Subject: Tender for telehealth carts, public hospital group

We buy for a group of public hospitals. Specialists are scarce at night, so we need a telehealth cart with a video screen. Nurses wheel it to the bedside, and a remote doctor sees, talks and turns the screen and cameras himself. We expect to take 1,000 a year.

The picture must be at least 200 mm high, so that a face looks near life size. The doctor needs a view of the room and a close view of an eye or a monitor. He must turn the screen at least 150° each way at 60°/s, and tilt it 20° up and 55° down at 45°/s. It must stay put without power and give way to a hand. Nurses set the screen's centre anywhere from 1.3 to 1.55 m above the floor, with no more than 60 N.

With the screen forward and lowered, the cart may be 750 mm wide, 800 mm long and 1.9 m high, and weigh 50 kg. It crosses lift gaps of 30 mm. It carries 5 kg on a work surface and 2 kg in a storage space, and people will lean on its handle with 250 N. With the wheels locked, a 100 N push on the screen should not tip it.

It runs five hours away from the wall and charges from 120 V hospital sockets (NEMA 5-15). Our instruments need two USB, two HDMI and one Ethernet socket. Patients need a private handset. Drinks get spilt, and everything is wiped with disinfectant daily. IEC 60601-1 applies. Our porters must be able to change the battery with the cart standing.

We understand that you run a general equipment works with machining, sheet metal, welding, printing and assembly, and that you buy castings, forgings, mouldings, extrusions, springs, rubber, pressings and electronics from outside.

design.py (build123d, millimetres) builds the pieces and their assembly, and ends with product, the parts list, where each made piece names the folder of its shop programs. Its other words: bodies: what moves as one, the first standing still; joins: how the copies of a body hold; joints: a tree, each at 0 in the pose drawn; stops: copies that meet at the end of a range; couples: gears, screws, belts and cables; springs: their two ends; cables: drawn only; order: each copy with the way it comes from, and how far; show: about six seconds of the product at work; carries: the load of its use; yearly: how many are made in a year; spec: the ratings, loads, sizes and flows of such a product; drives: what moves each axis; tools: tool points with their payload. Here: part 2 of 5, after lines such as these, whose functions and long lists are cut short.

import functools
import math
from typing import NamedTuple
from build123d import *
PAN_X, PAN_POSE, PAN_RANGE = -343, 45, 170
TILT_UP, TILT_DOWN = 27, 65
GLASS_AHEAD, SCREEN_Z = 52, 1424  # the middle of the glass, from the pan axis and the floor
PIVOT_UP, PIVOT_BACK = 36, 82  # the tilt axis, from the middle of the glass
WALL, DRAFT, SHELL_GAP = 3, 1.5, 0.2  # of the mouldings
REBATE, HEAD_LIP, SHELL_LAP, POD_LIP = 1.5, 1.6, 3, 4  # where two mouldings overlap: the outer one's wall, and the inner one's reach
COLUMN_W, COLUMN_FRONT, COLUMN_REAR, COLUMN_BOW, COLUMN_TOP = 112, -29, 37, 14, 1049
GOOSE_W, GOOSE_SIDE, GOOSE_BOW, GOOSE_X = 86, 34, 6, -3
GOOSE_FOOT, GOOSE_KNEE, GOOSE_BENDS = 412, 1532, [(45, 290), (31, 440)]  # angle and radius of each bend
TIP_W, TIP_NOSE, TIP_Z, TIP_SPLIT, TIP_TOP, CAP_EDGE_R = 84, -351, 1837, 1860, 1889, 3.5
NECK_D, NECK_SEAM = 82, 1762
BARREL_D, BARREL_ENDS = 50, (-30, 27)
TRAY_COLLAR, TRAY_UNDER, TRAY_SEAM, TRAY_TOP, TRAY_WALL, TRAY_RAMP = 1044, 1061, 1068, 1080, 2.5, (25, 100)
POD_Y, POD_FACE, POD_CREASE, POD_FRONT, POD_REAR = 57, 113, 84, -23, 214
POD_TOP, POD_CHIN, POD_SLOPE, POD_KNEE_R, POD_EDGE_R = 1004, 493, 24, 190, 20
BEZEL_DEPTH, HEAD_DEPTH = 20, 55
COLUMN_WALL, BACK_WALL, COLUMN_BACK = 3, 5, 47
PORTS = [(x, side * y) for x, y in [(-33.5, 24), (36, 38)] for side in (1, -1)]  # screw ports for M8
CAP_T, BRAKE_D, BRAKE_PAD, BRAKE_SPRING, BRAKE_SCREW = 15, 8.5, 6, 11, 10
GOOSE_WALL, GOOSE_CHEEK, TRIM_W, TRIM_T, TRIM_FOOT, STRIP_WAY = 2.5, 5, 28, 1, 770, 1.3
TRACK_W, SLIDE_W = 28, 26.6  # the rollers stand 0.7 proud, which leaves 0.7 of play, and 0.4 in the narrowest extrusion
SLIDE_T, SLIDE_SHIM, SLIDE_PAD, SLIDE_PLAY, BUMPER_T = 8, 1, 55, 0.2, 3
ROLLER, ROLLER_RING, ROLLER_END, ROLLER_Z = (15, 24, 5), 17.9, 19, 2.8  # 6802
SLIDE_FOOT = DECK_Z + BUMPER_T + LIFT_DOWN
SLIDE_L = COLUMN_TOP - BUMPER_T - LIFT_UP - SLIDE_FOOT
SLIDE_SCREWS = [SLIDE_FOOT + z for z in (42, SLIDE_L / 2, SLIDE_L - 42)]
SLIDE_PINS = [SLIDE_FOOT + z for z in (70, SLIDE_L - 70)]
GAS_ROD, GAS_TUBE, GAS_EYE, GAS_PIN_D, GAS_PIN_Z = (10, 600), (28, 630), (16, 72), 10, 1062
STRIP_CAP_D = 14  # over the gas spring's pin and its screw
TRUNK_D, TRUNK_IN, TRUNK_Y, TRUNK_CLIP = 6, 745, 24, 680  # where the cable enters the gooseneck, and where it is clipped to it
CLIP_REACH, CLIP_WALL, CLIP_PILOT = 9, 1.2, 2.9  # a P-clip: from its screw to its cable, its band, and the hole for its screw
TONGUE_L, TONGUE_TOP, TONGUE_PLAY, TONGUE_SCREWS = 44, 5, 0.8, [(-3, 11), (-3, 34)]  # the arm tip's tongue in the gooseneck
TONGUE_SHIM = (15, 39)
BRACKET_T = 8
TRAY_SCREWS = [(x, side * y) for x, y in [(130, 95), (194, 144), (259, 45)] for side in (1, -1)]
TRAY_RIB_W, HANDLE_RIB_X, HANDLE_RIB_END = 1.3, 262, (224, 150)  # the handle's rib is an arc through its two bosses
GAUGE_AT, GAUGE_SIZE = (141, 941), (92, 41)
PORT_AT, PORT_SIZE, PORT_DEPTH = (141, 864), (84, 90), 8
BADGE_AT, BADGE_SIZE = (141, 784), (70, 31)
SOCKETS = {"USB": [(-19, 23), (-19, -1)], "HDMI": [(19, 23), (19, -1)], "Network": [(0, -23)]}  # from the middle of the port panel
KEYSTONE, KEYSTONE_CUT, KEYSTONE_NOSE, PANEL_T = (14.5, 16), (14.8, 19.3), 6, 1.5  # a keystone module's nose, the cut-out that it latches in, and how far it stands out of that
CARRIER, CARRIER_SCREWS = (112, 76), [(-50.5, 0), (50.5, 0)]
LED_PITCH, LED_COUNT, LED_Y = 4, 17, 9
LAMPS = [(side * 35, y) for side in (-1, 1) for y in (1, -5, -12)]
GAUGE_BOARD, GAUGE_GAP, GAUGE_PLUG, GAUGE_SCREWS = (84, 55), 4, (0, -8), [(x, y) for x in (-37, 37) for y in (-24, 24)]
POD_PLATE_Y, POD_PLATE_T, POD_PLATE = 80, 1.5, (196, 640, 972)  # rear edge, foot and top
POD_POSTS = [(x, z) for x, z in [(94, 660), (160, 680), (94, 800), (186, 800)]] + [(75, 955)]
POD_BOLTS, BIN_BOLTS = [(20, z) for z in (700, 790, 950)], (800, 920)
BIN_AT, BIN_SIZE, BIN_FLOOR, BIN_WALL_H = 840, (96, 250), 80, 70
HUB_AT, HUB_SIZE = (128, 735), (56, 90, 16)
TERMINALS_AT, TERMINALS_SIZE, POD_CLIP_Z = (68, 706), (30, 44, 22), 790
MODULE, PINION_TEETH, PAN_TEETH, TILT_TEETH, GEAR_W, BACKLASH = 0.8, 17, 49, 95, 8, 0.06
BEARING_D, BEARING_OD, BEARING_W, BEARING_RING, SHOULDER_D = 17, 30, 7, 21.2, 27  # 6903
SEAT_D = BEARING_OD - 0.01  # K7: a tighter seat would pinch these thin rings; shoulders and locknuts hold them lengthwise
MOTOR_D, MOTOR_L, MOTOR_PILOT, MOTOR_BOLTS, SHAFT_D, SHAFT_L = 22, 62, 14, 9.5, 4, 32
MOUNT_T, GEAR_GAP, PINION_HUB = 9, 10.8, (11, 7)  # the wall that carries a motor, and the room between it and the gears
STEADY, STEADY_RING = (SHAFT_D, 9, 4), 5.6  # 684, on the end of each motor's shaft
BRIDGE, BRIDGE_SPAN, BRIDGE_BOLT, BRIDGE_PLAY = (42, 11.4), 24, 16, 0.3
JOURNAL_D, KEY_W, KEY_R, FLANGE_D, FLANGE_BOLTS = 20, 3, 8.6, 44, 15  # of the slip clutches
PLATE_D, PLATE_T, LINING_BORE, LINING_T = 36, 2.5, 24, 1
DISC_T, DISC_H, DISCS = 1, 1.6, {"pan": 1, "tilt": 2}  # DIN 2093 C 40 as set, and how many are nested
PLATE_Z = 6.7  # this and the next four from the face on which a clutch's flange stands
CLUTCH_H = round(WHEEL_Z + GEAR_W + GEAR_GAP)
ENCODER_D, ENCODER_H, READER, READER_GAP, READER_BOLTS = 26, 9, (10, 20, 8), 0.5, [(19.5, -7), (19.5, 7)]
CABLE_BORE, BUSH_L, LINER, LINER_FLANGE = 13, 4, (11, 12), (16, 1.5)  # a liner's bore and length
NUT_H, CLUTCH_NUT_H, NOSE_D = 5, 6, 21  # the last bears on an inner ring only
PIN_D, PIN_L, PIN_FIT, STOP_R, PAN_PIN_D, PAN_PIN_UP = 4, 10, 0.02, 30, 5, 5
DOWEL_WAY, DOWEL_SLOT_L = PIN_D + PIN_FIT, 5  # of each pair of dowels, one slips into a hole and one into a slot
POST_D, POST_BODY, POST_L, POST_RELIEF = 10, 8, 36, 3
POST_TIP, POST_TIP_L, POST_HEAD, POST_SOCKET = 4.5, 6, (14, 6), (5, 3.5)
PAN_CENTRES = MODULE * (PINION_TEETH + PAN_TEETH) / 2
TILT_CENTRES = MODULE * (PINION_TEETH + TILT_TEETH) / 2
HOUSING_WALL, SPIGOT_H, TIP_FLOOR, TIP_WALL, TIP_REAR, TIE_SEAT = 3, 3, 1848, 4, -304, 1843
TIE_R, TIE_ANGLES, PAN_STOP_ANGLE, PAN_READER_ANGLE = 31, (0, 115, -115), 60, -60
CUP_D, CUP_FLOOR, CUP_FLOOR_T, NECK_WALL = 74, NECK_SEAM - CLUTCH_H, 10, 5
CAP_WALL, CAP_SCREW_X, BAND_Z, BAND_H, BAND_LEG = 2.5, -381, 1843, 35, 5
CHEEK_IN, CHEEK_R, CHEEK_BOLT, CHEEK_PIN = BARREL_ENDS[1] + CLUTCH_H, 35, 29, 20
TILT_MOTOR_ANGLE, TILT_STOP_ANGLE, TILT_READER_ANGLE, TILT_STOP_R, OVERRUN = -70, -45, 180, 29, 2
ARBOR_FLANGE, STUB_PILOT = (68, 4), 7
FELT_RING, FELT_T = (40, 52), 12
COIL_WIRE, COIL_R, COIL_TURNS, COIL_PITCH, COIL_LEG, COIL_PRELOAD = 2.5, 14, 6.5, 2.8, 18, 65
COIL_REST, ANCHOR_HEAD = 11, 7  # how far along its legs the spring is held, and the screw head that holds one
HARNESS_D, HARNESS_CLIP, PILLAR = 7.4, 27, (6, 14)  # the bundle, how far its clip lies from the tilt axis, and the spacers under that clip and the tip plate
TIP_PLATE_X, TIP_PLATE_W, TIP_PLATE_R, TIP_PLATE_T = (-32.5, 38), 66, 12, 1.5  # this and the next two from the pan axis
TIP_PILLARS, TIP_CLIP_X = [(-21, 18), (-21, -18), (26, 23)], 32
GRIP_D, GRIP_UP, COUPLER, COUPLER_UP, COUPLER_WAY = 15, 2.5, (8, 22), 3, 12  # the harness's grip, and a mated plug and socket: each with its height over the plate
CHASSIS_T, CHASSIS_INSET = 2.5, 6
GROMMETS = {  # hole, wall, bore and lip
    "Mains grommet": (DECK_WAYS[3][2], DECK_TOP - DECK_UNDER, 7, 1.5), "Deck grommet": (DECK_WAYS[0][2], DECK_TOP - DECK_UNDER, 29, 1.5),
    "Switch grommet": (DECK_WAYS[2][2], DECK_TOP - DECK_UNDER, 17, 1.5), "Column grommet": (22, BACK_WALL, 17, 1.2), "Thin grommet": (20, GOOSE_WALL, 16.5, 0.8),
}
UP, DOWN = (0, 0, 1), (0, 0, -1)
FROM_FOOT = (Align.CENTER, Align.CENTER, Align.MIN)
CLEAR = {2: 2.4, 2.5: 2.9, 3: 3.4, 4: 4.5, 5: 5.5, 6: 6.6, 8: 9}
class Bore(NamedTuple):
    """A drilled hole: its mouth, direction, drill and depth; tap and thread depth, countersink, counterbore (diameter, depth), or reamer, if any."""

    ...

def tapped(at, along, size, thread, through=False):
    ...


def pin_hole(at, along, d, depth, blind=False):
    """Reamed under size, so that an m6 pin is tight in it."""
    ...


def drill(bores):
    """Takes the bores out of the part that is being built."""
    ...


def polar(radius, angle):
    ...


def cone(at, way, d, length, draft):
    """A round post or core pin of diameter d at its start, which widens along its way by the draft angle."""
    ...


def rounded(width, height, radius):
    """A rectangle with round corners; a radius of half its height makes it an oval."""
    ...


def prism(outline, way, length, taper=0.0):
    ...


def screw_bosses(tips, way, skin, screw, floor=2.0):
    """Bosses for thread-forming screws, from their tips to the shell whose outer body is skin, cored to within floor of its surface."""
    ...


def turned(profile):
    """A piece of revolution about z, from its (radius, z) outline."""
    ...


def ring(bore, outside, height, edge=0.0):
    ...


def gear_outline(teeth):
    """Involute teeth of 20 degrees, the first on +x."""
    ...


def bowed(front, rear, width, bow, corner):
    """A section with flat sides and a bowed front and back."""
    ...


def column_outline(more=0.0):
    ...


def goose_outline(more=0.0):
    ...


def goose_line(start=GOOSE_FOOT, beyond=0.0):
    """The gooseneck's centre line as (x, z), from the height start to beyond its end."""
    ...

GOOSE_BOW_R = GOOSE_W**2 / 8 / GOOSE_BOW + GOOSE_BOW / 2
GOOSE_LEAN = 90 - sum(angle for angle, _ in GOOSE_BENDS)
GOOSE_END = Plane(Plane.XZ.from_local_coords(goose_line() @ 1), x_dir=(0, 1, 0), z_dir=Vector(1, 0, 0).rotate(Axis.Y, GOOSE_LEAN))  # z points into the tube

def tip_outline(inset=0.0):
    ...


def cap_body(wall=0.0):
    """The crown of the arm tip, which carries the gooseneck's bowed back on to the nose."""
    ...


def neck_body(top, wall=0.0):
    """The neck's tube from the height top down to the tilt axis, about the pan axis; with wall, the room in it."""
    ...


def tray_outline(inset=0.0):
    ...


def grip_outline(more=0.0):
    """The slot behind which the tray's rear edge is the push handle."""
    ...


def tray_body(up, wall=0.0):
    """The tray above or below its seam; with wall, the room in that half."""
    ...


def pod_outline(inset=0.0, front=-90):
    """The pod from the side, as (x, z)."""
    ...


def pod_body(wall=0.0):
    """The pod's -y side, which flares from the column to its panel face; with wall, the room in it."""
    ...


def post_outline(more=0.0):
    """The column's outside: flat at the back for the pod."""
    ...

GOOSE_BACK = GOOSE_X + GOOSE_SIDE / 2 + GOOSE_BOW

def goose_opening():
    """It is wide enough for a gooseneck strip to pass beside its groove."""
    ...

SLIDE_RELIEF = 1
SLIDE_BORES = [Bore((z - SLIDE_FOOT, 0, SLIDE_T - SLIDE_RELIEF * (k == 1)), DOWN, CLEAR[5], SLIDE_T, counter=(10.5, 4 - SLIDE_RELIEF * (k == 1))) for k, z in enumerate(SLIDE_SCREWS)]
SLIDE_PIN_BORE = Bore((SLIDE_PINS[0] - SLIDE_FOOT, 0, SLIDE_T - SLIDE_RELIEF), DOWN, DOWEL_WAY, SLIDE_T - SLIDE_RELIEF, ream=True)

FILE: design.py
BUMPER_BORE = Bore((SLIDE_L, 0, SLIDE_T / 2), (-1, 0, 0), 3, 5, blind=True)
ROLLER_POST, ROLLER_POCKET, ROLLER_SHOULDER, ROLLER_WINDOW = ROLLER[0] + 0.08, ROLLER[1] + 1, 0.3, 18


def roller_spots(side):
    """The head's overhang presses the lower roller on the track's rear lip and the upper one on its front lip."""
    off = side * (TRACK_W - ROLLER[1]) / 2
    return [(ROLLER_END, off), (SLIDE_L - ROLLER_END, -off)]


def slide_slot():
    return Pos(SLIDE_PINS[1] - SLIDE_FOOT, 0) * rounded(DOWEL_SLOT_L, DOWEL_WAY, DOWEL_WAY / 2)


def make_carriage_slide(side):
    """Lies along x. Two rollers carry the load; its end pads guide it sideways."""
    floor = ROLLER_Z - ROLLER_SHOULDER
    with BuildPart() as slide:
        Box(SLIDE_L, SLIDE_W, SLIDE_T, align=(Align.MIN, Align.CENTER, Align.MIN))
        with Locations((SLIDE_L / 2, 0, SLIDE_T)):
            Box(SLIDE_L - 2 * SLIDE_PAD, SLIDE_W, 2 * SLIDE_RELIEF, mode=Mode.SUBTRACT)
        with Locations([(x, math.copysign(SLIDE_W / 2, y), floor) for x, y in roller_spots(side)]):
            Box(ROLLER_WINDOW, SLIDE_W / 2, SLIDE_T, align=FROM_FOOT, mode=Mode.SUBTRACT)
        with Locations([(*p, floor) for p in roller_spots(side)]):
            Cylinder(ROLLER_POCKET / 2, SLIDE_T, align=FROM_FOOT, mode=Mode.SUBTRACT)
            Cylinder(ROLLER_POST / 2, SLIDE_T - floor, align=FROM_FOOT)
            Cylinder(ROLLER_RING / 2, ROLLER_SHOULDER, align=FROM_FOOT)
        extrude(slide_slot(), SLIDE_T, dir=UP, mode=Mode.SUBTRACT)
        drill(SLIDE_BORES + [SLIDE_PIN_BORE, BUMPER_BORE])
    return slide.part


def slide_shim_outline():
    with BuildSketch() as shim:
        Rectangle(SLIDE_L, SLIDE_W, align=(Align.MIN, Align.CENTER))
        for heights, size in ((SLIDE_SCREWS, 5), (SLIDE_PINS, PIN_D)):
            with Locations([(z - SLIDE_FOOT, 0) for z in heights]):
                Circle(CLEAR[size] / 2, mode=Mode.SUBTRACT)
    return shim.sketch


def make_slide_shim():
    """Column and gooseneck are gauged as extruded, and shims of 0.3 to 2 mm chosen to give the slides their play; this is the middle one."""
    with BuildPart() as shim:
        extrude(slide_shim_outline(), SLIDE_SHIM, dir=UP)
    return shim.part


def goose_room(play=0.0):
    """The gooseneck's hollow about its own middle, less some play."""
    half = GOOSE_SIDE / 2 - 1 - play
    return bowed(-half, half, GOOSE_W - 2 * (TRIM_T + GOOSE_CHEEK + play), GOOSE_BOW + 1 - GOOSE_WALL, 3)


def tongue_screws(y):
    """Where the arm tip's screws cross the faces at +y and -y, and their way."""
    return [(tuple(GOOSE_END.from_local_coords((side * y, up, along))), (0, -side, 0)) for side in (1, -1) for up, along in TONGUE_SCREWS]


def goose_section():
    with BuildSketch() as section:
        add(goose_outline())
        add(Pos(GOOSE_X, 0) * goose_room(), mode=Mode.SUBTRACT)
        with Locations([(GOOSE_X, side * GOOSE_W / 2) for side in (1, -1)]):
            Rectangle(TRIM_W + 0.4, 2 * TRIM_T, mode=Mode.SUBTRACT)
    return section.sketch


def on_goose_back(y, z):
    """A place on the gooseneck's bowed back, square to it, with x downward."""
    out = Vector(*polar(1, math.degrees(math.asin(y / GOOSE_BOW_R))))
    return Plane(Vector(GOOSE_BACK - GOOSE_BOW_R, 0, z) + out * GOOSE_BOW_R, x_dir=DOWN, z_dir=out)


GOOSE_FLAT, TIP_SCREW_SINK = GOOSE_W / 2 - TRIM_T, 11.4  # the heads lie under the strips
TRUNK_WAY, GOOSE_CLIP = on_goose_back(TRUNK_Y, TRUNK_IN), on_goose_back(TRUNK_Y - CLIP_REACH, TRUNK_CLIP)
TIP_SCREW_BORES = [Bore(at, way, CLEAR[5], GOOSE_CHEEK, sink=TIP_SCREW_SINK) for at, way in tongue_screws(GOOSE_FLAT)]
GAS_SCREW_BORE = Bore((GOOSE_X, GOOSE_FLAT, GAS_PIN_Z), (0, -1, 0), CLEAR[5], GOOSE_CHEEK, sink=TIP_SCREW_SINK)
GOOSE_BORES = (
    [tapped((GOOSE_X, side * GOOSE_FLAT, z), (0, -side, 0), 5, GOOSE_CHEEK, through=True) for z in SLIDE_SCREWS for side in (1, -1)]
    + [pin_hole((GOOSE_X, side * GOOSE_FLAT, z), (0, -side, 0), PIN_D, GOOSE_CHEEK) for z in SLIDE_PINS for side in (1, -1)]
    + [Bore((GOOSE_X, -GOOSE_FLAT, GAS_PIN_Z), (0, 1, 0), GAS_PIN_D + 0.03, GOOSE_CHEEK, ream=True), GAS_SCREW_BORE]
    + [Bore(tuple(at.origin), tuple(-at.z_dir), d, GOOSE_WALL + 1) for at, d in ((TRUNK_WAY, GROMMETS["Thin grommet"][0]), (GOOSE_CLIP, CLIP_PILOT))]
    + TIP_SCREW_BORES
)


def make_gooseneck():
    with BuildPart() as goose:
        sweep(Pos(0, 0, GOOSE_FOOT) * goose_section(), Plane.XZ * goose_line())
        drill(GOOSE_BORES)
    return goose.part


GAS_PIN_L = 2 * GOOSE_FLAT - GOOSE_CHEEK - 0.5
GAS_PIN_PROFILE = [(0, 0), (GAS_PIN_D / 2 - 0.8, 0), (GAS_PIN_D / 2, 0.8), (GAS_PIN_D / 2, GAS_PIN_L), (0, GAS_PIN_L)]
GAS_PIN_BORE = tapped((0, 0, 0), UP, 5, 13)


def make_gas_pin():
    """One end fills the gooseneck's wall, and a screw draws the other on to the wall opposite, so that it cannot walk."""
    with BuildPart() as pin:
        add(turned(GAS_PIN_PROFILE))
        drill([GAS_PIN_BORE])
    return pin.part


def trim_outline():
    """The strip on each side of the gooseneck, as (x, z); it runs on over the arm tip to the band."""
    with BuildSketch() as strip:
        with BuildLine():
            add(goose_line(TRIM_FOOT))
            JernArc(goose_line() @ 1, goose_line() % 1, 300, 13)
        trace(line_width=TRIM_W)
        split(bisect_by=Plane.YZ.offset(TIP_NOSE + BAND_LEG + 0.3))
        with Locations((GOOSE_X, GAS_PIN_Z)):
            Circle(STRIP_CAP_D / 2 + 0.2, mode=Mode.SUBTRACT)
    return strip.sketch


def make_gooseneck_strip():
    with BuildPart() as strip:
        extrude(trim_outline(), TRIM_T, dir=UP)
    return strip.part


BRACKET_Z = COLUMN_TOP + CAP_T


def tray_bracket_outline():
    with BuildSketch() as plate:
        add(tray_outline(5))
        add([grip_outline(5), goose_opening()], mode=Mode.SUBTRACT)
        for points, d in ((PORTS, CLEAR[8]), (TRAY_SCREWS, 8)):  # the tray top's bosses pass the smaller ones
            with Locations(points):
                Circle(d / 2, mode=Mode.SUBTRACT)
        with Locations(PORTS[:2]):  # the front holes are open to the gooseneck's way
            Rectangle(CLEAR[8], CLEAR[8], align=(Align.MIN, Align.CENTER), mode=Mode.SUBTRACT)
    return plate.sketch


def make_tray_bracket():
    """It is the push handle too."""
    with BuildPart() as bracket:
        extrude(tray_bracket_outline(), BRACKET_T, dir=UP)
    return bracket.part


def make_tray_top():
    under, seat = TRAY_TOP - TRAY_WALL, BRACKET_Z + BRACKET_T
    with BuildPart() as top:
        add(tray_body(True))
        add(tray_body(True, TRAY_WALL), mode=Mode.SUBTRACT)
        for x, half in ((70, 85), (110, 110), (150, 128), (180, 85)):  # ribs that stand on the bracket
            extrude(Pos(x, 0, seat) * rounded(TRAY_RIB_W, 2 * half, 0.4), under - seat + 1, dir=UP, taper=-1)
        with BuildSketch(Plane.XY.offset(seat)):  # this one passes a hand's weight on the handle to the bracket
            SlotArc(Edge.make_three_point_arc(HANDLE_RIB_END, (HANDLE_RIB_X, 0), (HANDLE_RIB_END[0], -HANDLE_RIB_END[1])), TRAY_RIB_W)
        extrude(amount=under - seat + 1, taper=-1)
        screw_bosses([(*p, BRACKET_Z) for p in TRAY_SCREWS], UP, tray_body(True), 3.5)
        extrude(Pos(0, 0, under - 1) * goose_opening(), TRAY_WALL + 2, dir=UP, mode=Mode.SUBTRACT)
    return top.part


def tray_collar():
    return prism(Pos(0, 0, TRAY_COLLAR - 1) * column_outline(0.5), UP, 14, -1)


def tray_base_holes():
    """The countersunk screw holes, and the slot through which a key reaches the brake screw"""
    sunk = turned([(0, -1), (4.4, -1), (2, 1.4), (1.95, BRACKET_Z - TRAY_UNDER), (0, BRACKET_Z - TRAY_UNDER)])
    return [Pos(*p, TRAY_UNDER) * sunk for p in TRAY_SCREWS] + [prism(Pos(COLUMN_BACK + 34, 0, BRACKET_Z) * rounded(48, 8, 4), DOWN, 22, -1)]


def make_tray_base():
    with BuildPart() as base:
        add(tray_body(False))
        add(tray_body(False, TRAY_WALL), mode=Mode.SUBTRACT)
        add([cone((*p, BRACKET_Z), DOWN, 12, BRACKET_Z - TRAY_UNDER - 1, 2) for p in TRAY_SCREWS])
        add([*tray_base_holes(), tray_collar()], mode=Mode.SUBTRACT)
    return base.part


MAT_T = 0.8


def mat_outline():
    with BuildSketch() as mat:
        add(tray_outline(8))
        add(grip_outline(3.5), mode=Mode.SUBTRACT)
        split(bisect_by=Plane.YZ.offset(GOOSE_BACK + 4))
    return mat.sketch


def make_tray_mat():
    with BuildPart() as mat:
        extrude(mat_outline(), MAT_T, dir=UP)
    return mat.part


# ================================================================ pod
PANEL_FACE = Plane.XZ.offset(POD_FACE)  # x as the cart's, y up, z outward
POD_SEAT = POD_PLATE_Y + POD_PLATE_T
GAUGE_SEAT = POD_FACE - WALL - GAUGE_GAP
GAUGE_WINDOW = (GAUGE_SIZE[0] - 12, GAUGE_SIZE[1] - 11)
CARRIER_SEAT = POD_FACE - PORT_DEPTH + PANEL_T - KEYSTONE_NOSE  # the sockets end flush with the port panel
POD_BACK_FRONT = COLUMN_REAR + 2


def pod_hollows(more=0.0):
    """The recesses for gauge, ports and nameplate; with more, only the lump that the ports' recess makes inside."""
    floor = PANEL_FACE.offset(-PORT_DEPTH - more) * Pos(PORT_AT) * rounded(PORT_SIZE[0] - 8 + 1.4 * more, PORT_SIZE[1] - 8 + 1.4 * more, 4 + more)
    beds = [] if more else [Pos(GAUGE_AT) * rounded(*GAUGE_SIZE, 3), Pos(BADGE_AT) * rounded(*BADGE_SIZE, BADGE_SIZE[1] / 2)]
    return [prism(floor, (0, -1, 0), PORT_DEPTH + 1, -25)] + [prism(PANEL_FACE.offset(-1) * bed, (0, -1, 0), 2, -2) for bed in beds]


def pod_lip():
    """It lies under the pod back's edge, shuts the seam and keeps that edge in line."""
    rim = Plane.XZ.offset(POD_Y)
    with BuildPart() as lip:
        extrude(rim * pod_outline(REBATE + SHELL_GAP), POD_LIP, dir=(0, 1, 0), taper=1)
        extrude(rim * pod_outline(WALL), POD_LIP, dir=(0, 1, 0), taper=-1, mode=Mode.SUBTRACT)
        split(bisect_by=Plane((COLUMN_BACK, -POD_Y, 0), z_dir=(1, -0.1, 0)))
    return lip.part


def pod_shell():
    """The -y side shell without its panels."""
    with BuildPart() as shell:
        add(pod_body())
        add(pod_body(WALL), mode=Mode.SUBTRACT)
        add(pod_lip())
        screw_bosses([(x, -POD_SEAT, z) for x, z in POD_POSTS], (0, -1, 0), pod_body(), 3.5, 3)
    return shell.part


def make_pod_panel_side():
    with BuildPart() as side:
        add(pod_shell())
        add(pod_hollows(WALL))
        screw_bosses([(GAUGE_AT[0] + x, -GAUGE_SEAT, GAUGE_AT[1] + y) for x, y in GAUGE_SCREWS], (0, -1, 0), pod_body(), 2.2, 1.8)
        screw_bosses([(PORT_AT[0] + x, -CARRIER_SEAT, PORT_AT[1] + y) for x, y in CARRIER_SCREWS], (0, -1, 0), pod_body(), 3.5, 3)
        add(pod_hollows(), mode=Mode.SUBTRACT)
        with BuildSketch(PANEL_FACE):
            with Locations(GAUGE_AT):
                RectangleRounded(*GAUGE_WINDOW, 2)
            with Locations(PORT_AT):
                RectangleRounded(PORT_SIZE[0] - 20, PORT_SIZE[1] - 20, 3)
        extrude(amount=-PORT_DEPTH - WALL, mode=Mode.SUBTRACT)
    return side.part


def make_pod_plain_side():
    with BuildPart() as side:
        add(pod_shell())
        mirror(about=Plane.XZ, mode=Mode.REPLACE)
    return side.part


def bin_wells(more=0.0):
    return [cone((COLUMN_BACK + WALL - more, 0, z), (1, 0, 0), 12 + 2 * more, BIN_FLOOR - COLUMN_BACK, 3) for z in BIN_BOLTS]


def bin_room(more=0.0):
    """The storage compartment, with the two wells of its screws; with more, its walls too."""
    mouth = Plane.YZ.offset(POD_REAR + 2) * Pos(0, BIN_AT) * rounded(BIN_SIZE[0] + 2 * more, BIN_SIZE[1] + 2 * more, 12 + more)
    return prism(mouth, (-1, 0, 0), POD_REAR + 2 - BIN_FLOOR + more, DRAFT).fuse(*bin_wells(more))


POD_TAPER = (POD_REAR + 5 - COLUMN_REAR) * math.tan(math.radians(0.55))  # the draft of the pod back's edges


def pod_slab(front, rear):
    """The pod back from above, by its half widths."""
    with BuildSketch(Plane.XY.offset(POD_CHIN)) as slab:
        Polygon((POD_BACK_FRONT, -front), (POD_REAR + 5, -rear), (POD_REAR + 5, rear), (POD_BACK_FRONT, front), align=None)
        add(Pos(0.5, 0) * post_outline(), mode=Mode.SUBTRACT)
    return prism(slab.sketch, UP, 600)


def pod_band(wall=0.0):
    """What closes the pod between its side shells; with wall, the room in it."""
    with BuildPart() as band:
        extrude(Plane.XZ * pod_outline(wall), POD_Y + 5, both=True)
        if not wall:
            add(pod_slab(POD_Y - 0.1, POD_Y - 0.1 - POD_TAPER), mode=Mode.INTERSECT)
    return band.part


def pod_rebates():
    """The room for the side shells' lips."""
    ledge = POD_Y - POD_LIP - SHELL_GAP
    return pod_band(REBATE).cut(pod_slab(ledge - POD_TAPER, ledge))


HOOK_Z, HANDSET_JACK = 865, (26, 740)


def keystone_way(face):
    """The cut-out in a moulded wall for a keystone module, and the pocket behind it: its latches take a thinner wall."""
    with BuildPart() as way:
        with BuildSketch(face):
            Rectangle(*KEYSTONE_CUT)
        extrude(amount=-WALL)
        with BuildSketch(face * Pos(0, 0, -PANEL_T)):
            RectangleRounded(KEYSTONE_CUT[0] + 4, KEYSTONE_CUT[1] + 5, 1.5)
        extrude(amount=-WALL, taper=-10)
    return way.part


JACK = Location(Plane.YZ.offset(BIN_FLOOR)) * Pos(HANDSET_JACK) * Rot(0, 0, 180)


def make_pod_back():
    with BuildPart() as back:
        add(pod_band())
        add(pod_band(WALL), mode=Mode.SUBTRACT)
        add(pod_rebates(), mode=Mode.SUBTRACT)
        add(bin_room(WALL) & pod_band())
        add(bin_wells(WALL))  # they bear on the column
        add(bin_room(), mode=Mode.SUBTRACT)
        drill([Bore((COLUMN_BACK, 0, z), (1, 0, 0), CLEAR[4], WALL) for z in BIN_BOLTS])
        add(keystone_way(JACK), mode=Mode.SUBTRACT)
    return back.part


BIN_WALL_X, BIN_WALL_T = POD_REAR - 6, 3


def bin_wall_outline():
    """The compartment's section where the wall stands in it, as (y, z)."""
    less = (POD_REAR + 2 - BIN_WALL_X) * math.tan(math.radians(DRAFT))
    with BuildSketch() as wall:
        RectangleRounded(BIN_SIZE[0] - 2 * less, BIN_SIZE[1] - 2 * less, 12 - less)
        split(bisect_by=Plane.XZ.offset(BIN_SIZE[1] / 2 - BIN_WALL_H))
    return wall.sketch


def make_bin_wall():
    with BuildPart() as wall:
        extrude(bin_wall_outline(), BIN_WALL_T, dir=UP)
    return wall.part


POD_FLANGE_IN, POD_PLATE_CUT = 14, 40
HUB_BOLTS = [(HUB_AT[0], HUB_AT[1] + z) for z in (-35, 35)]
TERMINAL_BOLTS = [(TERMINALS_AT[0], TERMINALS_AT[1] + z) for z in (-15, 15)]
POD_CLIP = (TERMINALS_AT[0] + CLIP_REACH, POD_CLIP_Z)


def pod_plate_holes():
    """The openings in a pod bracket's plate, as (x, z)."""
    with BuildSketch() as holes:
        for points, d in ((POD_POSTS, 4), (HUB_BOLTS + TERMINAL_BOLTS, CLEAR[3]), ([POD_CLIP], CLIP_PILOT)):
            with Locations(points):
                Circle(d / 2)
        with Locations((PORT_AT[0], 890)):
            RectangleRounded(PORT_SIZE[0] - 10, 135, 8)
    return holes.sketch


def make_pod_bracket(side):
    t, (rear, foot, top) = POD_PLATE_T, POD_PLATE
    with BuildPart() as bracket:
        with BuildSketch(Plane.XY.offset(foot)) as angle:
            Polygon((COLUMN_BACK, POD_FLANGE_IN), (COLUMN_BACK + t, POD_FLANGE_IN), (COLUMN_BACK + t, POD_PLATE_Y), (rear, POD_PLATE_Y), (rear, POD_SEAT), (COLUMN_BACK, POD_SEAT), align=None)
            for corner, radius in (((COLUMN_BACK, POD_SEAT), 2 * t), ((COLUMN_BACK + t, POD_PLATE_Y), t)):
                fillet(angle.vertices().sort_by_distance(corner)[0], radius)
        extrude(amount=top - foot)
        chamfer(bracket.edges().filter_by(Axis.Y).group_by(Axis.X)[-1].sort_by(Axis.Z)[0], POD_PLATE_CUT)
        extrude(Plane.XZ * pod_plate_holes(), POD_SEAT, dir=(0, 1, 0), mode=Mode.SUBTRACT)
        drill([Bore((COLUMN_BACK, y, z), (1, 0, 0), CLEAR[4], t) for y, z in POD_BOLTS])
        if side < 0:
            mirror(about=Plane.XZ, mode=Mode.REPLACE)
    return bracket.part


LED_SLOT, LAMP_D, GUIDE_WEB, GUIDE_L = (2, 4), 3.4, 1.2, 3.6
PIPE_PLAY = 0.3  # of the light pipes in the panel's holes
LED_XS = [LED_PITCH * (k - (LED_COUNT - 1) / 2) for k in range(LED_COUNT)]
GAUGE_TICKS = [((x, LED_Y + 4), (x, LED_Y + 7)) for x in (LED_XS[0] + (LED_XS[-1] - LED_XS[0]) * k / 4 for k in range(5))]  # empty to full, by quarters


def gauge_panel_outline():
    with BuildSketch() as panel:
        RectangleRounded(GAUGE_SIZE[0] - 0.6, GAUGE_SIZE[1] - 0.6, 3)
        with Locations([(x, LED_Y) for x in LED_XS]):
            Rectangle(*LED_SLOT, mode=Mode.SUBTRACT)
        with Locations(LAMPS):
            Circle(LAMP_D / 2, mode=Mode.SUBTRACT)
    return panel.sketch


def make_gauge_panel():
    with BuildPart() as panel:
        extrude(gauge_panel_outline(), 1, dir=UP)
        with Locations([(x, (a + b) / 2, 1) for (x, a), (_, b) in GAUGE_TICKS]):
            Box(0.3, 3, 0.6, mode=Mode.SUBTRACT)
    return panel.part


def make_light_guide():
    """A clear pipe from each LED to the gauge panel's face, on a web that is bonded behind the panel and seals its holes"""
    with BuildSketch() as pipes:
        with Locations([(x, LED_Y) for x in LED_XS]):
            Rectangle(LED_SLOT[0] - PIPE_PLAY, LED_SLOT[1] - PIPE_PLAY)
        with Locations(LAMPS):
            Circle((LAMP_D - PIPE_PLAY) / 2)
    with BuildPart() as guide:
        extrude(rounded(GAUGE_WINDOW[0] - 1, GAUGE_WINDOW[1] - 1, 2), GUIDE_WEB, dir=UP)
        extrude(pipes.sketch, GUIDE_WEB + 1, dir=UP)
        extrude(pipes.sketch, GUIDE_L, dir=DOWN, taper=1)
    return guide.part


def port_carrier_outline():
    with BuildSketch() as carrier:
        RectangleRounded(*CARRIER, 6)
        with Locations(sum(SOCKETS.values(), [])):
            Rectangle(*KEYSTONE_CUT, mode=Mode.SUBTRACT)
        with Locations(CARRIER_SCREWS):
            Circle(2, mode=Mode.SUBTRACT)
    return carrier.sketch


def make_port_carrier():
    """The keystone modules latch in it from behind, and only their noses pass the port panel"""
    with BuildPart() as carrier:
        extrude(port_carrier_outline(), PANEL_T, dir=UP)
    return carrier.part


def port_panel_outline():
    with BuildSketch() as panel:
        RectangleRounded(PORT_SIZE[0] - 8.6, PORT_SIZE[1] - 8.6, 4)
        with Locations(sum(SOCKETS.values(), [])):
            Rectangle(KEYSTONE[0] + 0.2, KEYSTONE[1] + 0.2, mode=Mode.SUBTRACT)
    return panel.sketch


def make_port_panel():
    with BuildPart() as panel:
        extrude(port_panel_outline(), PANEL_T, dir=UP)
    return panel.part


def nameplate_outline():
    return rounded(BADGE_SIZE[0] - 0.6, BADGE_SIZE[1] - 0.6, BADGE_SIZE[1] / 2)


def make_nameplate():
    with BuildPart() as plate:
        extrude(nameplate_outline(), 1, dir=UP)
    return plate.part


BOARD_T = 1.6


def bare_board(size, holes, d):
    with BuildPart() as board:
        with BuildSketch():
            Rectangle(*size)
            with Locations(holes):
                Circle(d / 2, mode=Mode.SUBTRACT)
        extrude(amount=BOARD_T)
    return board.part


def make_gauge_board():
    return bare_board(GAUGE_BOARD, GAUGE_SCREWS, 2.7)


# ================================================================ arm tip and pan drive
SPIGOT_D, HOUSING_L = NECK_D - 2 * HOUSING_WALL, TIP_Z - NECK_SEAM
PAN_MOTOR = (-PAN_CENTRES, 0)  # from the pan axis
LEAD_WAYS = [PAN_MOTOR, polar(STOP_R, PAN_READER_ANGLE)]  # of the pan motor and the pan encoder
TIES = [polar(TIE_R, a) for a in TIE_ANGLES]
TIP_SPIGOT, TIP_THICK = SPIGOT_D - 0.1, TIP_FLOOR - TIP_Z + SPIGOT_H
TIP_SEAT = Bore((PAN_X, 0, TIP_FLOOR), DOWN, SHOULDER_D, TIP_THICK, counter=(SEAT_D, BEARING_W), sink=BEARING_OD + 1)
TIP_BORES = (
    [Bore((PAN_X + x, y, TIP_FLOOR), DOWN, CLEAR[4], TIP_THICK, counter=(8, TIP_FLOOR - TIE_SEAT)) for x, y in TIES]
    + [Bore((PAN_X + x, y, TIP_FLOOR), DOWN, COUPLER_WAY, TIP_THICK) for x, y in LEAD_WAYS]
    + [tapped((PAN_X + x, y, TIP_FLOOR), DOWN, 3, 7) for x, y in TIP_PILLARS]
    + [tapped((CAP_SCREW_X, 0, TIP_FLOOR), DOWN, 3, 7)]
)

TONGUE_Y = GOOSE_FLAT - GOOSE_CHEEK - TONGUE_PLAY
TONGUE_BORES = [tapped(at, way, 5, 13) for at, way in tongue_screws(TONGUE_Y)]
TONGUE_ROOT = GOOSE_END.origin.X - (GOOSE_END.origin.Z - TIP_Z) * math.tan(math.radians(GOOSE_LEAN))  # where the shoulder meets the underside
TONGUE_LEAD = 1


def tongue_outline():
    """On the gooseneck's end; the cables pass over it."""
    with BuildSketch() as section:
        add(goose_room(TONGUE_PLAY))
        split(bisect_by=Plane.YZ.offset(TONGUE_TOP), keep=Keep.BOTTOM)
    return GOOSE_END * Rot(0, 0, 90) * section.sketch


def tongue_shim_outline():
    """x across the tongue's side, y along it from the shoulder."""
    with BuildSketch() as shim:
        with Locations((TONGUE_SCREWS[0][0], sum(along for _, along in TONGUE_SCREWS) / 2)):
            RectangleRounded(*TONGUE_SHIM, 2)
        with Locations(TONGUE_SCREWS):
            Circle(CLEAR[5] / 2, mode=Mode.SUBTRACT)
    return shim.sketch


def make_tongue_shim():
    """The tongue enters the narrowest bent tube; shims of 0.3 to 1.5 mm take up the rest, so that its screws clamp solid. This is the middle one."""
    with BuildPart() as shim:
        extrude(tongue_shim_outline(), TONGUE_PLAY, dir=UP)
    return shim.part


def tip_hollow():
    with BuildSketch() as hollow:
        add(tip_outline(TIP_WALL))
        split(bisect_by=Plane.YZ.offset(TIP_REAR), keep=Keep.BOTTOM)
        fillet(hollow.vertices().group_by(Axis.X)[-1], 8)
    return hollow.sketch


def make_arm_tip():
    with BuildPart() as tongue:
        extrude(tongue_outline(), TONGUE_L, dir=GOOSE_END.z_dir)
        chamfer(tongue.faces().sort_by(Axis(GOOSE_END.origin, GOOSE_END.z_dir))[-1].edges(), TONGUE_LEAD)
        split(bisect_by=Plane.YZ.offset(TONGUE_ROOT))
    with BuildPart() as tip:
        extrude(Pos(0, 0, TIP_Z) * tip_outline(), TIP_SPLIT - TIP_Z, dir=UP)
        with Locations((PAN_X, 0, TIP_Z - SPIGOT_H)):
            Cylinder(TIP_SPIGOT / 2, SPIGOT_H, align=FROM_FOOT)
        split(bisect_by=GOOSE_END, keep=Keep.BOTTOM)
        add(tongue.part)
        extrude(Pos(0, 0, TIP_FLOOR) * tip_hollow(), 20, dir=UP, mode=Mode.SUBTRACT)
        drill(TIP_BORES + TONGUE_BORES + [TIP_SEAT])
    return tip.part


TIP_PLATE_Z = TIP_FLOOR + PILLAR[1]
TIP_PLATE_TOP = TIP_PLATE_Z + TIP_PLATE_T


def tip_plate_outline():
    front, rear = TIP_PLATE_X
    with BuildSketch() as plate:
        with Locations(((front + rear) / 2, 0)):
            RectangleRounded(rear - front, TIP_PLATE_W, TIP_PLATE_R)
        for points, d in (([(0, 0)], GRIP_D + 0.1), (LEAD_WAYS, COUPLER[0] + 0.1), (TIP_PILLARS, CLEAR[3]), ([(TIP_CLIP_X, -CLIP_REACH)], CLIP_PILOT)):
            with Locations(points):
                Circle(d / 2, mode=Mode.SUBTRACT)
    return plate.sketch


def make_tip_plate():
    """The trunk and the pan drive's leads end on it, and plug into the neck's harness, which it grips on the pan axis"""
    with BuildPart() as plate:
        extrude(tip_plate_outline(), TIP_PLATE_T, dir=UP)
    return plate.part


def cap_well(more=0.0):
    return cone((CAP_SCREW_X, 0, TIP_FLOOR + CAP_WALL * (not more)), UP, 6.2 + 2 * more, 45, 0.6)


def make_tip_cap():
    with BuildPart() as cap:
        add(cap_body())
        add(cap_body(CAP_WALL), mode=Mode.SUBTRACT)
        add(cap_well(1.5) & Pos(0, 0, TIP_FLOOR - TIP_SPLIT) * cap_body())
        add(cap_well(1.5) & cap_body(1))
        add(cap_well(), mode=Mode.SUBTRACT)
        drill([Bore((CAP_SCREW_X, 0, TIP_FLOOR), UP, CLEAR[3], CAP_WALL)])
        split(bisect_by=GOOSE_END.offset(-0.3), keep=Keep.BOTTOM)
    return cap.part


def make_tip_band():
    """About the middle of the nose."""
    with BuildPart() as band:
        with BuildSketch():
            for r, mode in ((TIP_W / 2 + TRIM_T, Mode.ADD), (TIP_W / 2, Mode.SUBTRACT)):
                with Locations((20, 0)):
                    SlotCenterToCenter(40, 2 * r, mode=mode)
            split(bisect_by=Plane.YZ.offset(BAND_LEG), keep=Keep.BOTTOM)
        extrude(amount=BAND_H)
    return band.part


HOUSING_PROFILE = [(BEARING_OD / 2 + 0.5, 0), (NECK_D / 2 - 0.5, 0), (NECK_D / 2, 0.5), (NECK_D / 2, HOUSING_L), (SPIGOT_D / 2 + 0.5, HOUSING_L), (SPIGOT_D / 2, HOUSING_L - 0.5),
                   (SPIGOT_D / 2, MOUNT_T), (SHOULDER_D / 2, MOUNT_T), (SHOULDER_D / 2, BEARING_W), (SEAT_D / 2, BEARING_W), (SEAT_D / 2, 0.5)]

def about(at, angle, points):
    """Points that are given in a frame which stands at at, turned by angle."""
    return [tuple((Location(at, angle) * Pos(p)).position)[:2] for p in points]


def motor_bores(centres, angle, z, way):
    """For a gearmotor and its pinion's bridge, in a wall of MOUNT_T."""
    across = lambda half: about((0, 0), angle, [(centres, -half), (centres, half)])
    holes = [Bore((*p, z), way, CLEAR[size], MOUNT_T) for half, size in ((MOTOR_BOLTS, 2), (BRIDGE_BOLT, 3)) for p in across(half)]
    return [Bore((*polar(centres, angle), z), way, MOTOR_PILOT, MOUNT_T, ream=True)] + holes


def reader_bores(angle, z, way):
    return [tapped((*p, z), way, 2.5, MOUNT_T, through=True) for p in about((0, 0), angle, READER_BOLTS)]


PAN_POST_BORE = tapped((*polar(STOP_R, PAN_STOP_ANGLE), 0), UP, POST_D, MOUNT_T, through=True)
HOUSING_BORES = (
    motor_bores(PAN_CENTRES, 180, 0, UP) + reader_bores(PAN_READER_ANGLE, 0, UP)
    + [tapped((*p, 0), UP, 4, MOUNT_T, through=True) for p in TIES]
    + [PAN_POST_BORE]
)


def make_pan_housing():
    with BuildPart() as housing:
        add(turned(HOUSING_PROFILE))
        drill(HOUSING_BORES)
    return housing.part


POST_THREAD, POST_END = (POST_L - MOUNT_T - 1, POST_L - POST_RELIEF), POST_L + POST_HEAD[1]
POST_PROFILE = [(0, 0), (POST_TIP / 2 - 0.4, 0), (POST_TIP / 2, 0.4), (POST_TIP / 2, POST_TIP_L), (POST_BODY / 2 - 0.5, POST_TIP_L), (POST_BODY / 2, POST_TIP_L + 0.5),
                (POST_BODY / 2, POST_THREAD[0] - 1), (POST_D / 2, POST_THREAD[0]), (POST_D / 2, POST_THREAD[1]), (POST_BODY / 2, POST_THREAD[1]), (POST_BODY / 2, POST_L),
                (POST_HEAD[0] / 2, POST_L), (POST_HEAD[0] / 2, POST_END - 0.5), (POST_HEAD[0] / 2 - 0.5, POST_END), (0, POST_END)]
POST_BORE = Bore((0, 0, POST_END), DOWN, POST_SOCKET[0], POST_SOCKET[1] + 1, blind=True)


def make_stop_post():
    """An M10 screw with a hexagon socket, which seats on its head. Its slim tip meets the neck's pin at 171 degrees of pan each way, and the ends of the spring arbor's slot in tilt."""
    with BuildPart() as post:
        add(turned(POST_PROFILE))
        drill([POST_BORE])
        with BuildSketch(Plane.XY.offset(POST_END)):
            RegularPolygon(POST_SOCKET[0] / 2, 6, major_radius=False)
        extrude(amount=-POST_SOCKET[1], mode=Mode.SUBTRACT)
    return post.part


SPINDLE_L, SPINDLE_PILOT, NUT_THREAD, RELIEF = TIP_FLOOR + NUT_H + 1 - CUP_FLOOR, 4, NUT_H + 1, 2
FLANGE_T = {axis: PLATE_Z - DISC_H - (count - 1) * DISC_T for axis, count in DISCS.items()}
FLANGE_HOLES, FLANGE_SINK = [polar(FLANGE_BOLTS, 45 + 90 * k) for k in range(4)], 7.2  # the heads lie under the flange's face


def flange_bores(points, thickness):
    return [Bore((*p, thickness), DOWN, CLEAR[3], thickness, sink=FLANGE_SINK) for p in points]


def piloted(bore, pilot, flange, thickness):
    """The outline of a pilot and its flange, from the mouth of the bore."""
    r, fit = bore / 2, JOURNAL_D / 2 - 0.02
    return [(r, 0.4 - pilot), (r + 0.4, -pilot), (fit - 0.4, -pilot), (fit, 0.4 - pilot), (fit, 0), (flange / 2, 0), (flange / 2, thickness)]


def journal(axis, end):
    """The outline of a clutch's journal, from its flange over its M20 x 1 thread to the shoulder that ends it."""
    r = JOURNAL_D / 2
    return [(r, FLANGE_T[axis]), (r, end - 0.5), (r - 0.5, end), (BEARING_D / 2, end)]


def keyway(axis, end):
    """For the tabs of a clutch's plates; it runs out at the journal's end."""
    start = FLANGE_T[axis] + 0.1
    return Plane.YZ.offset(KEY_R) * Pos(0, (start + end + KEY_W) / 2) * Rot(0, 0, 90) * rounded(end + KEY_W - start, KEY_W, KEY_W / 2)


def threaded_end(tip):
    """The outline of a shaft's M17 x 1 end with its relief, from the bearing seat to the mouth of the bore."""
    r, start = BEARING_D / 2, tip - NUT_THREAD
    return [(r, start - RELIEF), (r - 0.7, start - RELIEF), (r - 0.7, start), (r, start), (r, tip - 0.7), (r - 0.7, tip), (CABLE_BORE / 2 + 0.5, tip), (CABLE_BORE / 2, tip - 0.5)]


SPINDLE_BORES = flange_bores(FLANGE_HOLES, FLANGE_T["pan"])
SPINDLE_PROFILE = piloted(CABLE_BORE, SPINDLE_PILOT, FLANGE_D, FLANGE_T["pan"]) + journal("pan", CLUTCH_H) + threaded_end(SPINDLE_L)


def make_pan_spindle():
    """The locknut draws both inner rings solid on to the journal's shoulder; the clutch is set by a nut of its own."""
    with BuildPart() as spindle:
        add(turned(SPINDLE_PROFILE))
        extrude(keyway("pan", CLUTCH_H), KEY_W, dir=(1, 0, 0), mode=Mode.SUBTRACT)
        drill(SPINDLE_BORES)
    return spindle.part


def clutch_plate_outline():
    with BuildSketch() as plate:
        Circle(PLATE_D / 2)
        Circle(JOURNAL_D / 2 + 0.1, mode=Mode.SUBTRACT)
        with Locations((KEY_R + 0.15, 0)):
            Rectangle(KEY_W, KEY_W - 0.15, align=(Align.MIN, Align.CENTER))
    return plate.sketch


def make_clutch_plate():
    """Its tab keeps it from turning, so that a slip never rubs the spring or turns the nut."""
    with BuildPart() as plate:
        extrude(clutch_plate_outline(), PLATE_T, dir=UP)
    return plate.part


def make_clutch_washer():
    """The lining of a plate; it bears on the gear's body, inside the roots of the teeth."""
    return turned(ring(LINING_BORE, PLATE_D, LINING_T))


GEAR_BORE = JOURNAL_D + 0.05  # turns on the journal when its clutch slips


def gear_blank(teeth):
    r, big = GEAR_BORE / 2, MODULE * (teeth + 2) / 2
    return [(r, 0.6), (r + 0.6, 0), (big, 0), (big, GEAR_W), (r + 0.6, GEAR_W), (r, GEAR_W - 0.6)]


def gear_wheel(teeth):
    with BuildPart() as wheel:
        extrude(gear_outline(teeth), GEAR_W, dir=UP)
        drill([Bore((0, 0, z), way, GEAR_BORE, GEAR_W, sink=GEAR_BORE + 1.2) for z, way in ((0, UP), (GEAR_W, DOWN))])
    return wheel.part


def make_pan_gear():
    return gear_wheel(PAN_TEETH)


PINION_L = GEAR_W + PINION_HUB[1]
PINION_BORE = tapped((-PINION_HUB[0] / 2, 0, GEAR_W + PINION_HUB[1] / 2), (1, 0, 0), 4, PINION_HUB[0] / 2, through=True)


def make_pinion():
    with BuildPart() as pinion:
        extrude(gear_outline(PINION_TEETH), GEAR_W, dir=UP)
        Cylinder(PINION_HUB[0] / 2, PINION_L, align=FROM_FOOT)
        drill([Bore((0, 0, 0), UP, SHAFT_D, PINION_L), PINION_BORE])
    return pinion.part


BRIDGE_LEG = GEAR_GAP + GEAR_W + BRIDGE_PLAY
BRIDGE_H = BRIDGE_LEG + STEADY[2]
BRIDGE_BORES = [tapped((x, 0, 0), UP, 3, 9) for x in (-BRIDGE_BOLT, BRIDGE_BOLT)] + [Bore((0, 0, BRIDGE_LEG), UP, STEADY[1] - 0.01, STEADY[2], ream=True)]


def make_pinion_bridge():
    """It carries the free end of a motor's shaft, and with that three quarters of the tooth load; its bearing lines it up before it is screwed fast."""
    with BuildPart() as bridge:
        with BuildSketch():
            SlotOverall(*BRIDGE)
        extrude(amount=BRIDGE_H)
        Box(BRIDGE_SPAN, BRIDGE[1], BRIDGE_LEG, align=FROM_FOOT, mode=Mode.SUBTRACT)
        drill(BRIDGE_BORES)
    return bridge.part


# ================================================================ neck and tilt drive
AXLE = Location(Plane((PIVOT_BACK - GLASS_AHEAD, 0, SCREEN_Z + PIVOT_UP), x_dir=UP, z_dir=(0, 1, 0)))  # in the neck: z along the tilt axis, x up, y to the rear
NECK_TOP, BARREL_END_T, BARREL_WALL = NECK_SEAM - 1, 8, 6
BARREL_HOLES = [polar(FLANGE_BOLTS, 90 + 120 * k) for k in range(3)]
ARBOR_PIN, ANCHOR = ((side * (COIL_R + (COIL_WIRE + d) / 2), COIL_REST) for side, d in ((-1, PIN_D), (1, ANCHOR_HEAD)))  # the balance spring's legs lie on a pin and on a screw's head
NECK_PIN = polar(STOP_R, PAN_STOP_ANGLE + 180)
on_axle = lambda x, y, z: tuple((AXLE * Pos(x, y, z)).position)
NECK_BORES = (
    [tapped((*p, CUP_FLOOR), DOWN, 3, CUP_FLOOR_T, through=True) for p in FLANGE_HOLES]
    + [pin_hole((*NECK_PIN, CUP_FLOOR), DOWN, PAN_PIN_D, CUP_FLOOR_T)]
    + [tapped(on_axle(*p, end), (0, -math.copysign(1, end), 0), 3, BARREL_END_T, through=True) for p in BARREL_HOLES for end in BARREL_ENDS]
    + [Bore(on_axle(0, 0, BARREL_ENDS[1]), (0, -1, 0), JOURNAL_D, BARREL_ENDS[1] - BARREL_ENDS[0], ream=True)]  # for the pilots of hub and arbor
)
NECK_SEAT = Bore((0, 0, CUP_FLOOR), DOWN, 17, CUP_FLOOR_T, counter=(JOURNAL_D, SPINDLE_PILOT + BUSH_L + 0.2), sink=JOURNAL_D + 1)  # the spindle's pilot shuts the cable bush in


def barrel(d, start, end):
    """A drum on the tilt axis, with draft from the neck's middle plane."""
    r, lean = d / 2, math.tan(math.radians(DRAFT))
    return AXLE * turned([(0, start), (r + start * lean, start), (r, 0), (r - end * lean, end), (0, end)])


def neck_room():
    return neck_body(CUP_FLOOR - CUP_FLOOR_T, NECK_WALL).fuse(barrel(BARREL_D - 2 * BARREL_WALL, BARREL_ENDS[0] + BARREL_END_T, BARREL_ENDS[1] - BARREL_END_T))


def make_neck():
    with BuildPart() as neck:
        add([neck_body(NECK_TOP), barrel(BARREL_D, *BARREL_ENDS)])
        add(neck_room(), mode=Mode.SUBTRACT)
        drill([Bore((0, 0, NECK_TOP), DOWN, CUP_D, NECK_TOP - CUP_FLOOR), NECK_SEAT] + NECK_BORES)
    return neck.part


CHEEK_OUT = CHEEK_IN + MOUNT_T
CHEEK_FOOT = PIVOT_BACK - BEZEL_DEPTH - CHASSIS_T
TILT_MOTOR = polar(TILT_CENTRES, TILT_MOTOR_ANGLE)
BEARING_IN = CHEEK_OUT - BEARING_W
HUB_SHOULDER, ARBOR_SHOULDER = (BEARING_IN - abs(end) for end in BARREL_ENDS[::-1])
HUB_L, ARBOR_L = HUB_SHOULDER + BEARING_W + NUT_THREAD, ARBOR_SHOULDER + BEARING_W + ENCODER_H + NUT_THREAD
TILT_HUB_BORES = flange_bores(BARREL_HOLES, FLANGE_T["tilt"])
TILT_HUB_PROFILE = piloted(CABLE_BORE, STUB_PILOT, FLANGE_D, FLANGE_T["tilt"]) + journal("tilt", HUB_SHOULDER) + threaded_end(HUB_L)


def make_tilt_hub():
    """Hub and arbor are the head's two stub axles, each with one bearing, so that they need not lie truly in line. The harness leaves the neck through this one."""
    with BuildPart() as hub:
        add(turned(TILT_HUB_PROFILE))
        extrude(keyway("tilt", HUB_SHOULDER), KEY_W, dir=(1, 0, 0), mode=Mode.SUBTRACT)
        drill(TILT_HUB_BORES)
    return hub.part


def make_tilt_gear():
    return gear_wheel(TILT_TEETH)


STOP_SLOT = (TILT_STOP_ANGLE - TILT_UP - OVERRUN, TILT_STOP_ANGLE + TILT_DOWN + OVERRUN, POST_TIP + 2)  # from, to and width
ARBOR_BORES = flange_bores(BARREL_HOLES, ARBOR_FLANGE[1])
ARBOR_PIN_BORE = pin_hole((*ARBOR_PIN, ARBOR_FLANGE[1]), DOWN, PIN_D, ARBOR_FLANGE[1])
ARBOR_PROFILE = (piloted(CABLE_BORE, STUB_PILOT, *ARBOR_FLANGE)
                 + [(NOSE_D / 2, ARBOR_FLANGE[1]), (NOSE_D / 2, ARBOR_SHOULDER - 0.5), (NOSE_D / 2 - 0.5, ARBOR_SHOULDER), (BEARING_D / 2, ARBOR_SHOULDER)] + threaded_end(ARBOR_L))


def stop_slot():
    start, end, width = STOP_SLOT
    slack = math.degrees((width - POST_TIP) / 2 / TILT_STOP_R)
    with BuildSketch() as slot:
        SlotArc(Edge.make_three_point_arc(*[polar(TILT_STOP_R, a) for a in (start + slack, (start + end) / 2, end - slack)]), width)
    return slot.sketch


def make_spring_arbor():
    """It is fast to the neck, and carries the balance spring, the encoder's ring and the slot for the tilt stop."""
    with BuildPart() as arbor:
        add(turned(ARBOR_PROFILE))
        extrude(stop_slot(), ARBOR_FLANGE[1], dir=UP, mode=Mode.SUBTRACT)
        drill(ARBOR_BORES + [ARBOR_PIN_BORE])
    return arbor.part


SPACER_BORE, SPACER_L = BEARING_D + 0.25, TIP_FLOOR - NECK_SEAM - 2 * BEARING_W - ENCODER_H  # it is faced to suit, for 0.05 of end play
SPACER_PROFILE = ring(SPACER_BORE, NOSE_D, SPACER_L, 0.3)


def make_pan_spacer():
    return turned(SPACER_PROFILE)


def make_friction_washer():
    """Soft felt, squeezed by a tenth: it presses with about 85 N, and damps the tilt with 0.75 N m."""
    return turned(ring(*FELT_RING, FELT_T))


def coil_line():
    """The balance spring's wire; it winds along +z."""
    with BuildLine() as wire:
        coils = Helix(COIL_PITCH, COIL_PITCH * COIL_TURNS, COIL_R)
        Line(coils @ 0 - Vector(0, COIL_LEG), coils @ 0)
        Line(coils @ 1, coils @ 1 - Vector(0, COIL_LEG))
    return Wire(wire.edges())


def make_balance_spring():
    line = coil_line()
    with BuildPart() as spring:
        with BuildSketch(Plane(line @ 0, z_dir=line % 0)):
            Circle(COIL_WIRE / 2)
        sweep(path=line, is_frenet=True)
    return spring.part


def cheek_outline():
    with BuildSketch() as cheek:
        with BuildLine():
            ThreePointArc((CHEEK_R, 0), (0, CHEEK_R), (-CHEEK_R, 0))
            Polyline((-CHEEK_R, 0), (-CHEEK_R, -CHEEK_FOOT), (CHEEK_R, -CHEEK_FOOT), (CHEEK_R, 0))
        make_face()
    return cheek.sketch


CHEEK_SEATS = {  # the motor's cheek places the head on the hub; the other bearing finds its own depth, and is bonded there
    "motor": Bore((0, 0, MOUNT_T), DOWN, SHOULDER_D, MOUNT_T, counter=(SEAT_D, BEARING_W), sink=BEARING_OD + 1),
    "spring": Bore((0, 0, MOUNT_T), DOWN, SHOULDER_D, MOUNT_T, counter=(BEARING_OD + 0.03, MOUNT_T + 0.4), sink=BEARING_OD + 1),
}
CHEEK_EDGE_BORES = (
    [tapped((x, -CHEEK_FOOT, MOUNT_T / 2), (0, 1, 0), 4, 9) for x in (CHEEK_BOLT, -CHEEK_BOLT)]
    + [pin_hole((x, -CHEEK_FOOT, MOUNT_T / 2), (0, 1, 0), PIN_D, PIN_L - 1, blind=True) for x in (CHEEK_PIN, -CHEEK_PIN)]
    + [tapped((0, CHEEK_R, MOUNT_T / 2), (0, -1, 0), 3, 7)]
)
HARNESS_BOLT = (-CLIP_REACH, -HARNESS_CLIP)
TILT_POST_BORE = tapped((*polar(TILT_STOP_R, TILT_STOP_ANGLE), MOUNT_T), DOWN, POST_D, MOUNT_T, through=True)
CHEEK_BORES = {  # z = 0 is the face toward the neck
    "motor": motor_bores(TILT_CENTRES, TILT_MOTOR_ANGLE, MOUNT_T, DOWN) + [tapped((*HARNESS_BOLT, MOUNT_T), DOWN, 3, MOUNT_T, through=True)],
    "spring": reader_bores(TILT_READER_ANGLE, MOUNT_T, DOWN) + [tapped((*ANCHOR, MOUNT_T), DOWN, 4, MOUNT_T, through=True), TILT_POST_BORE],
}


def make_cheek(which):
    with BuildPart() as cheek:
        extrude(cheek_outline(), MOUNT_T, dir=UP)
        drill([CHEEK_SEATS[which]] + CHEEK_EDGE_BORES + CHEEK_BORES[which])
    return cheek.part


COVER_FOOT = HEAD_DEPTH + SHELL_GAP - PIVOT_BACK
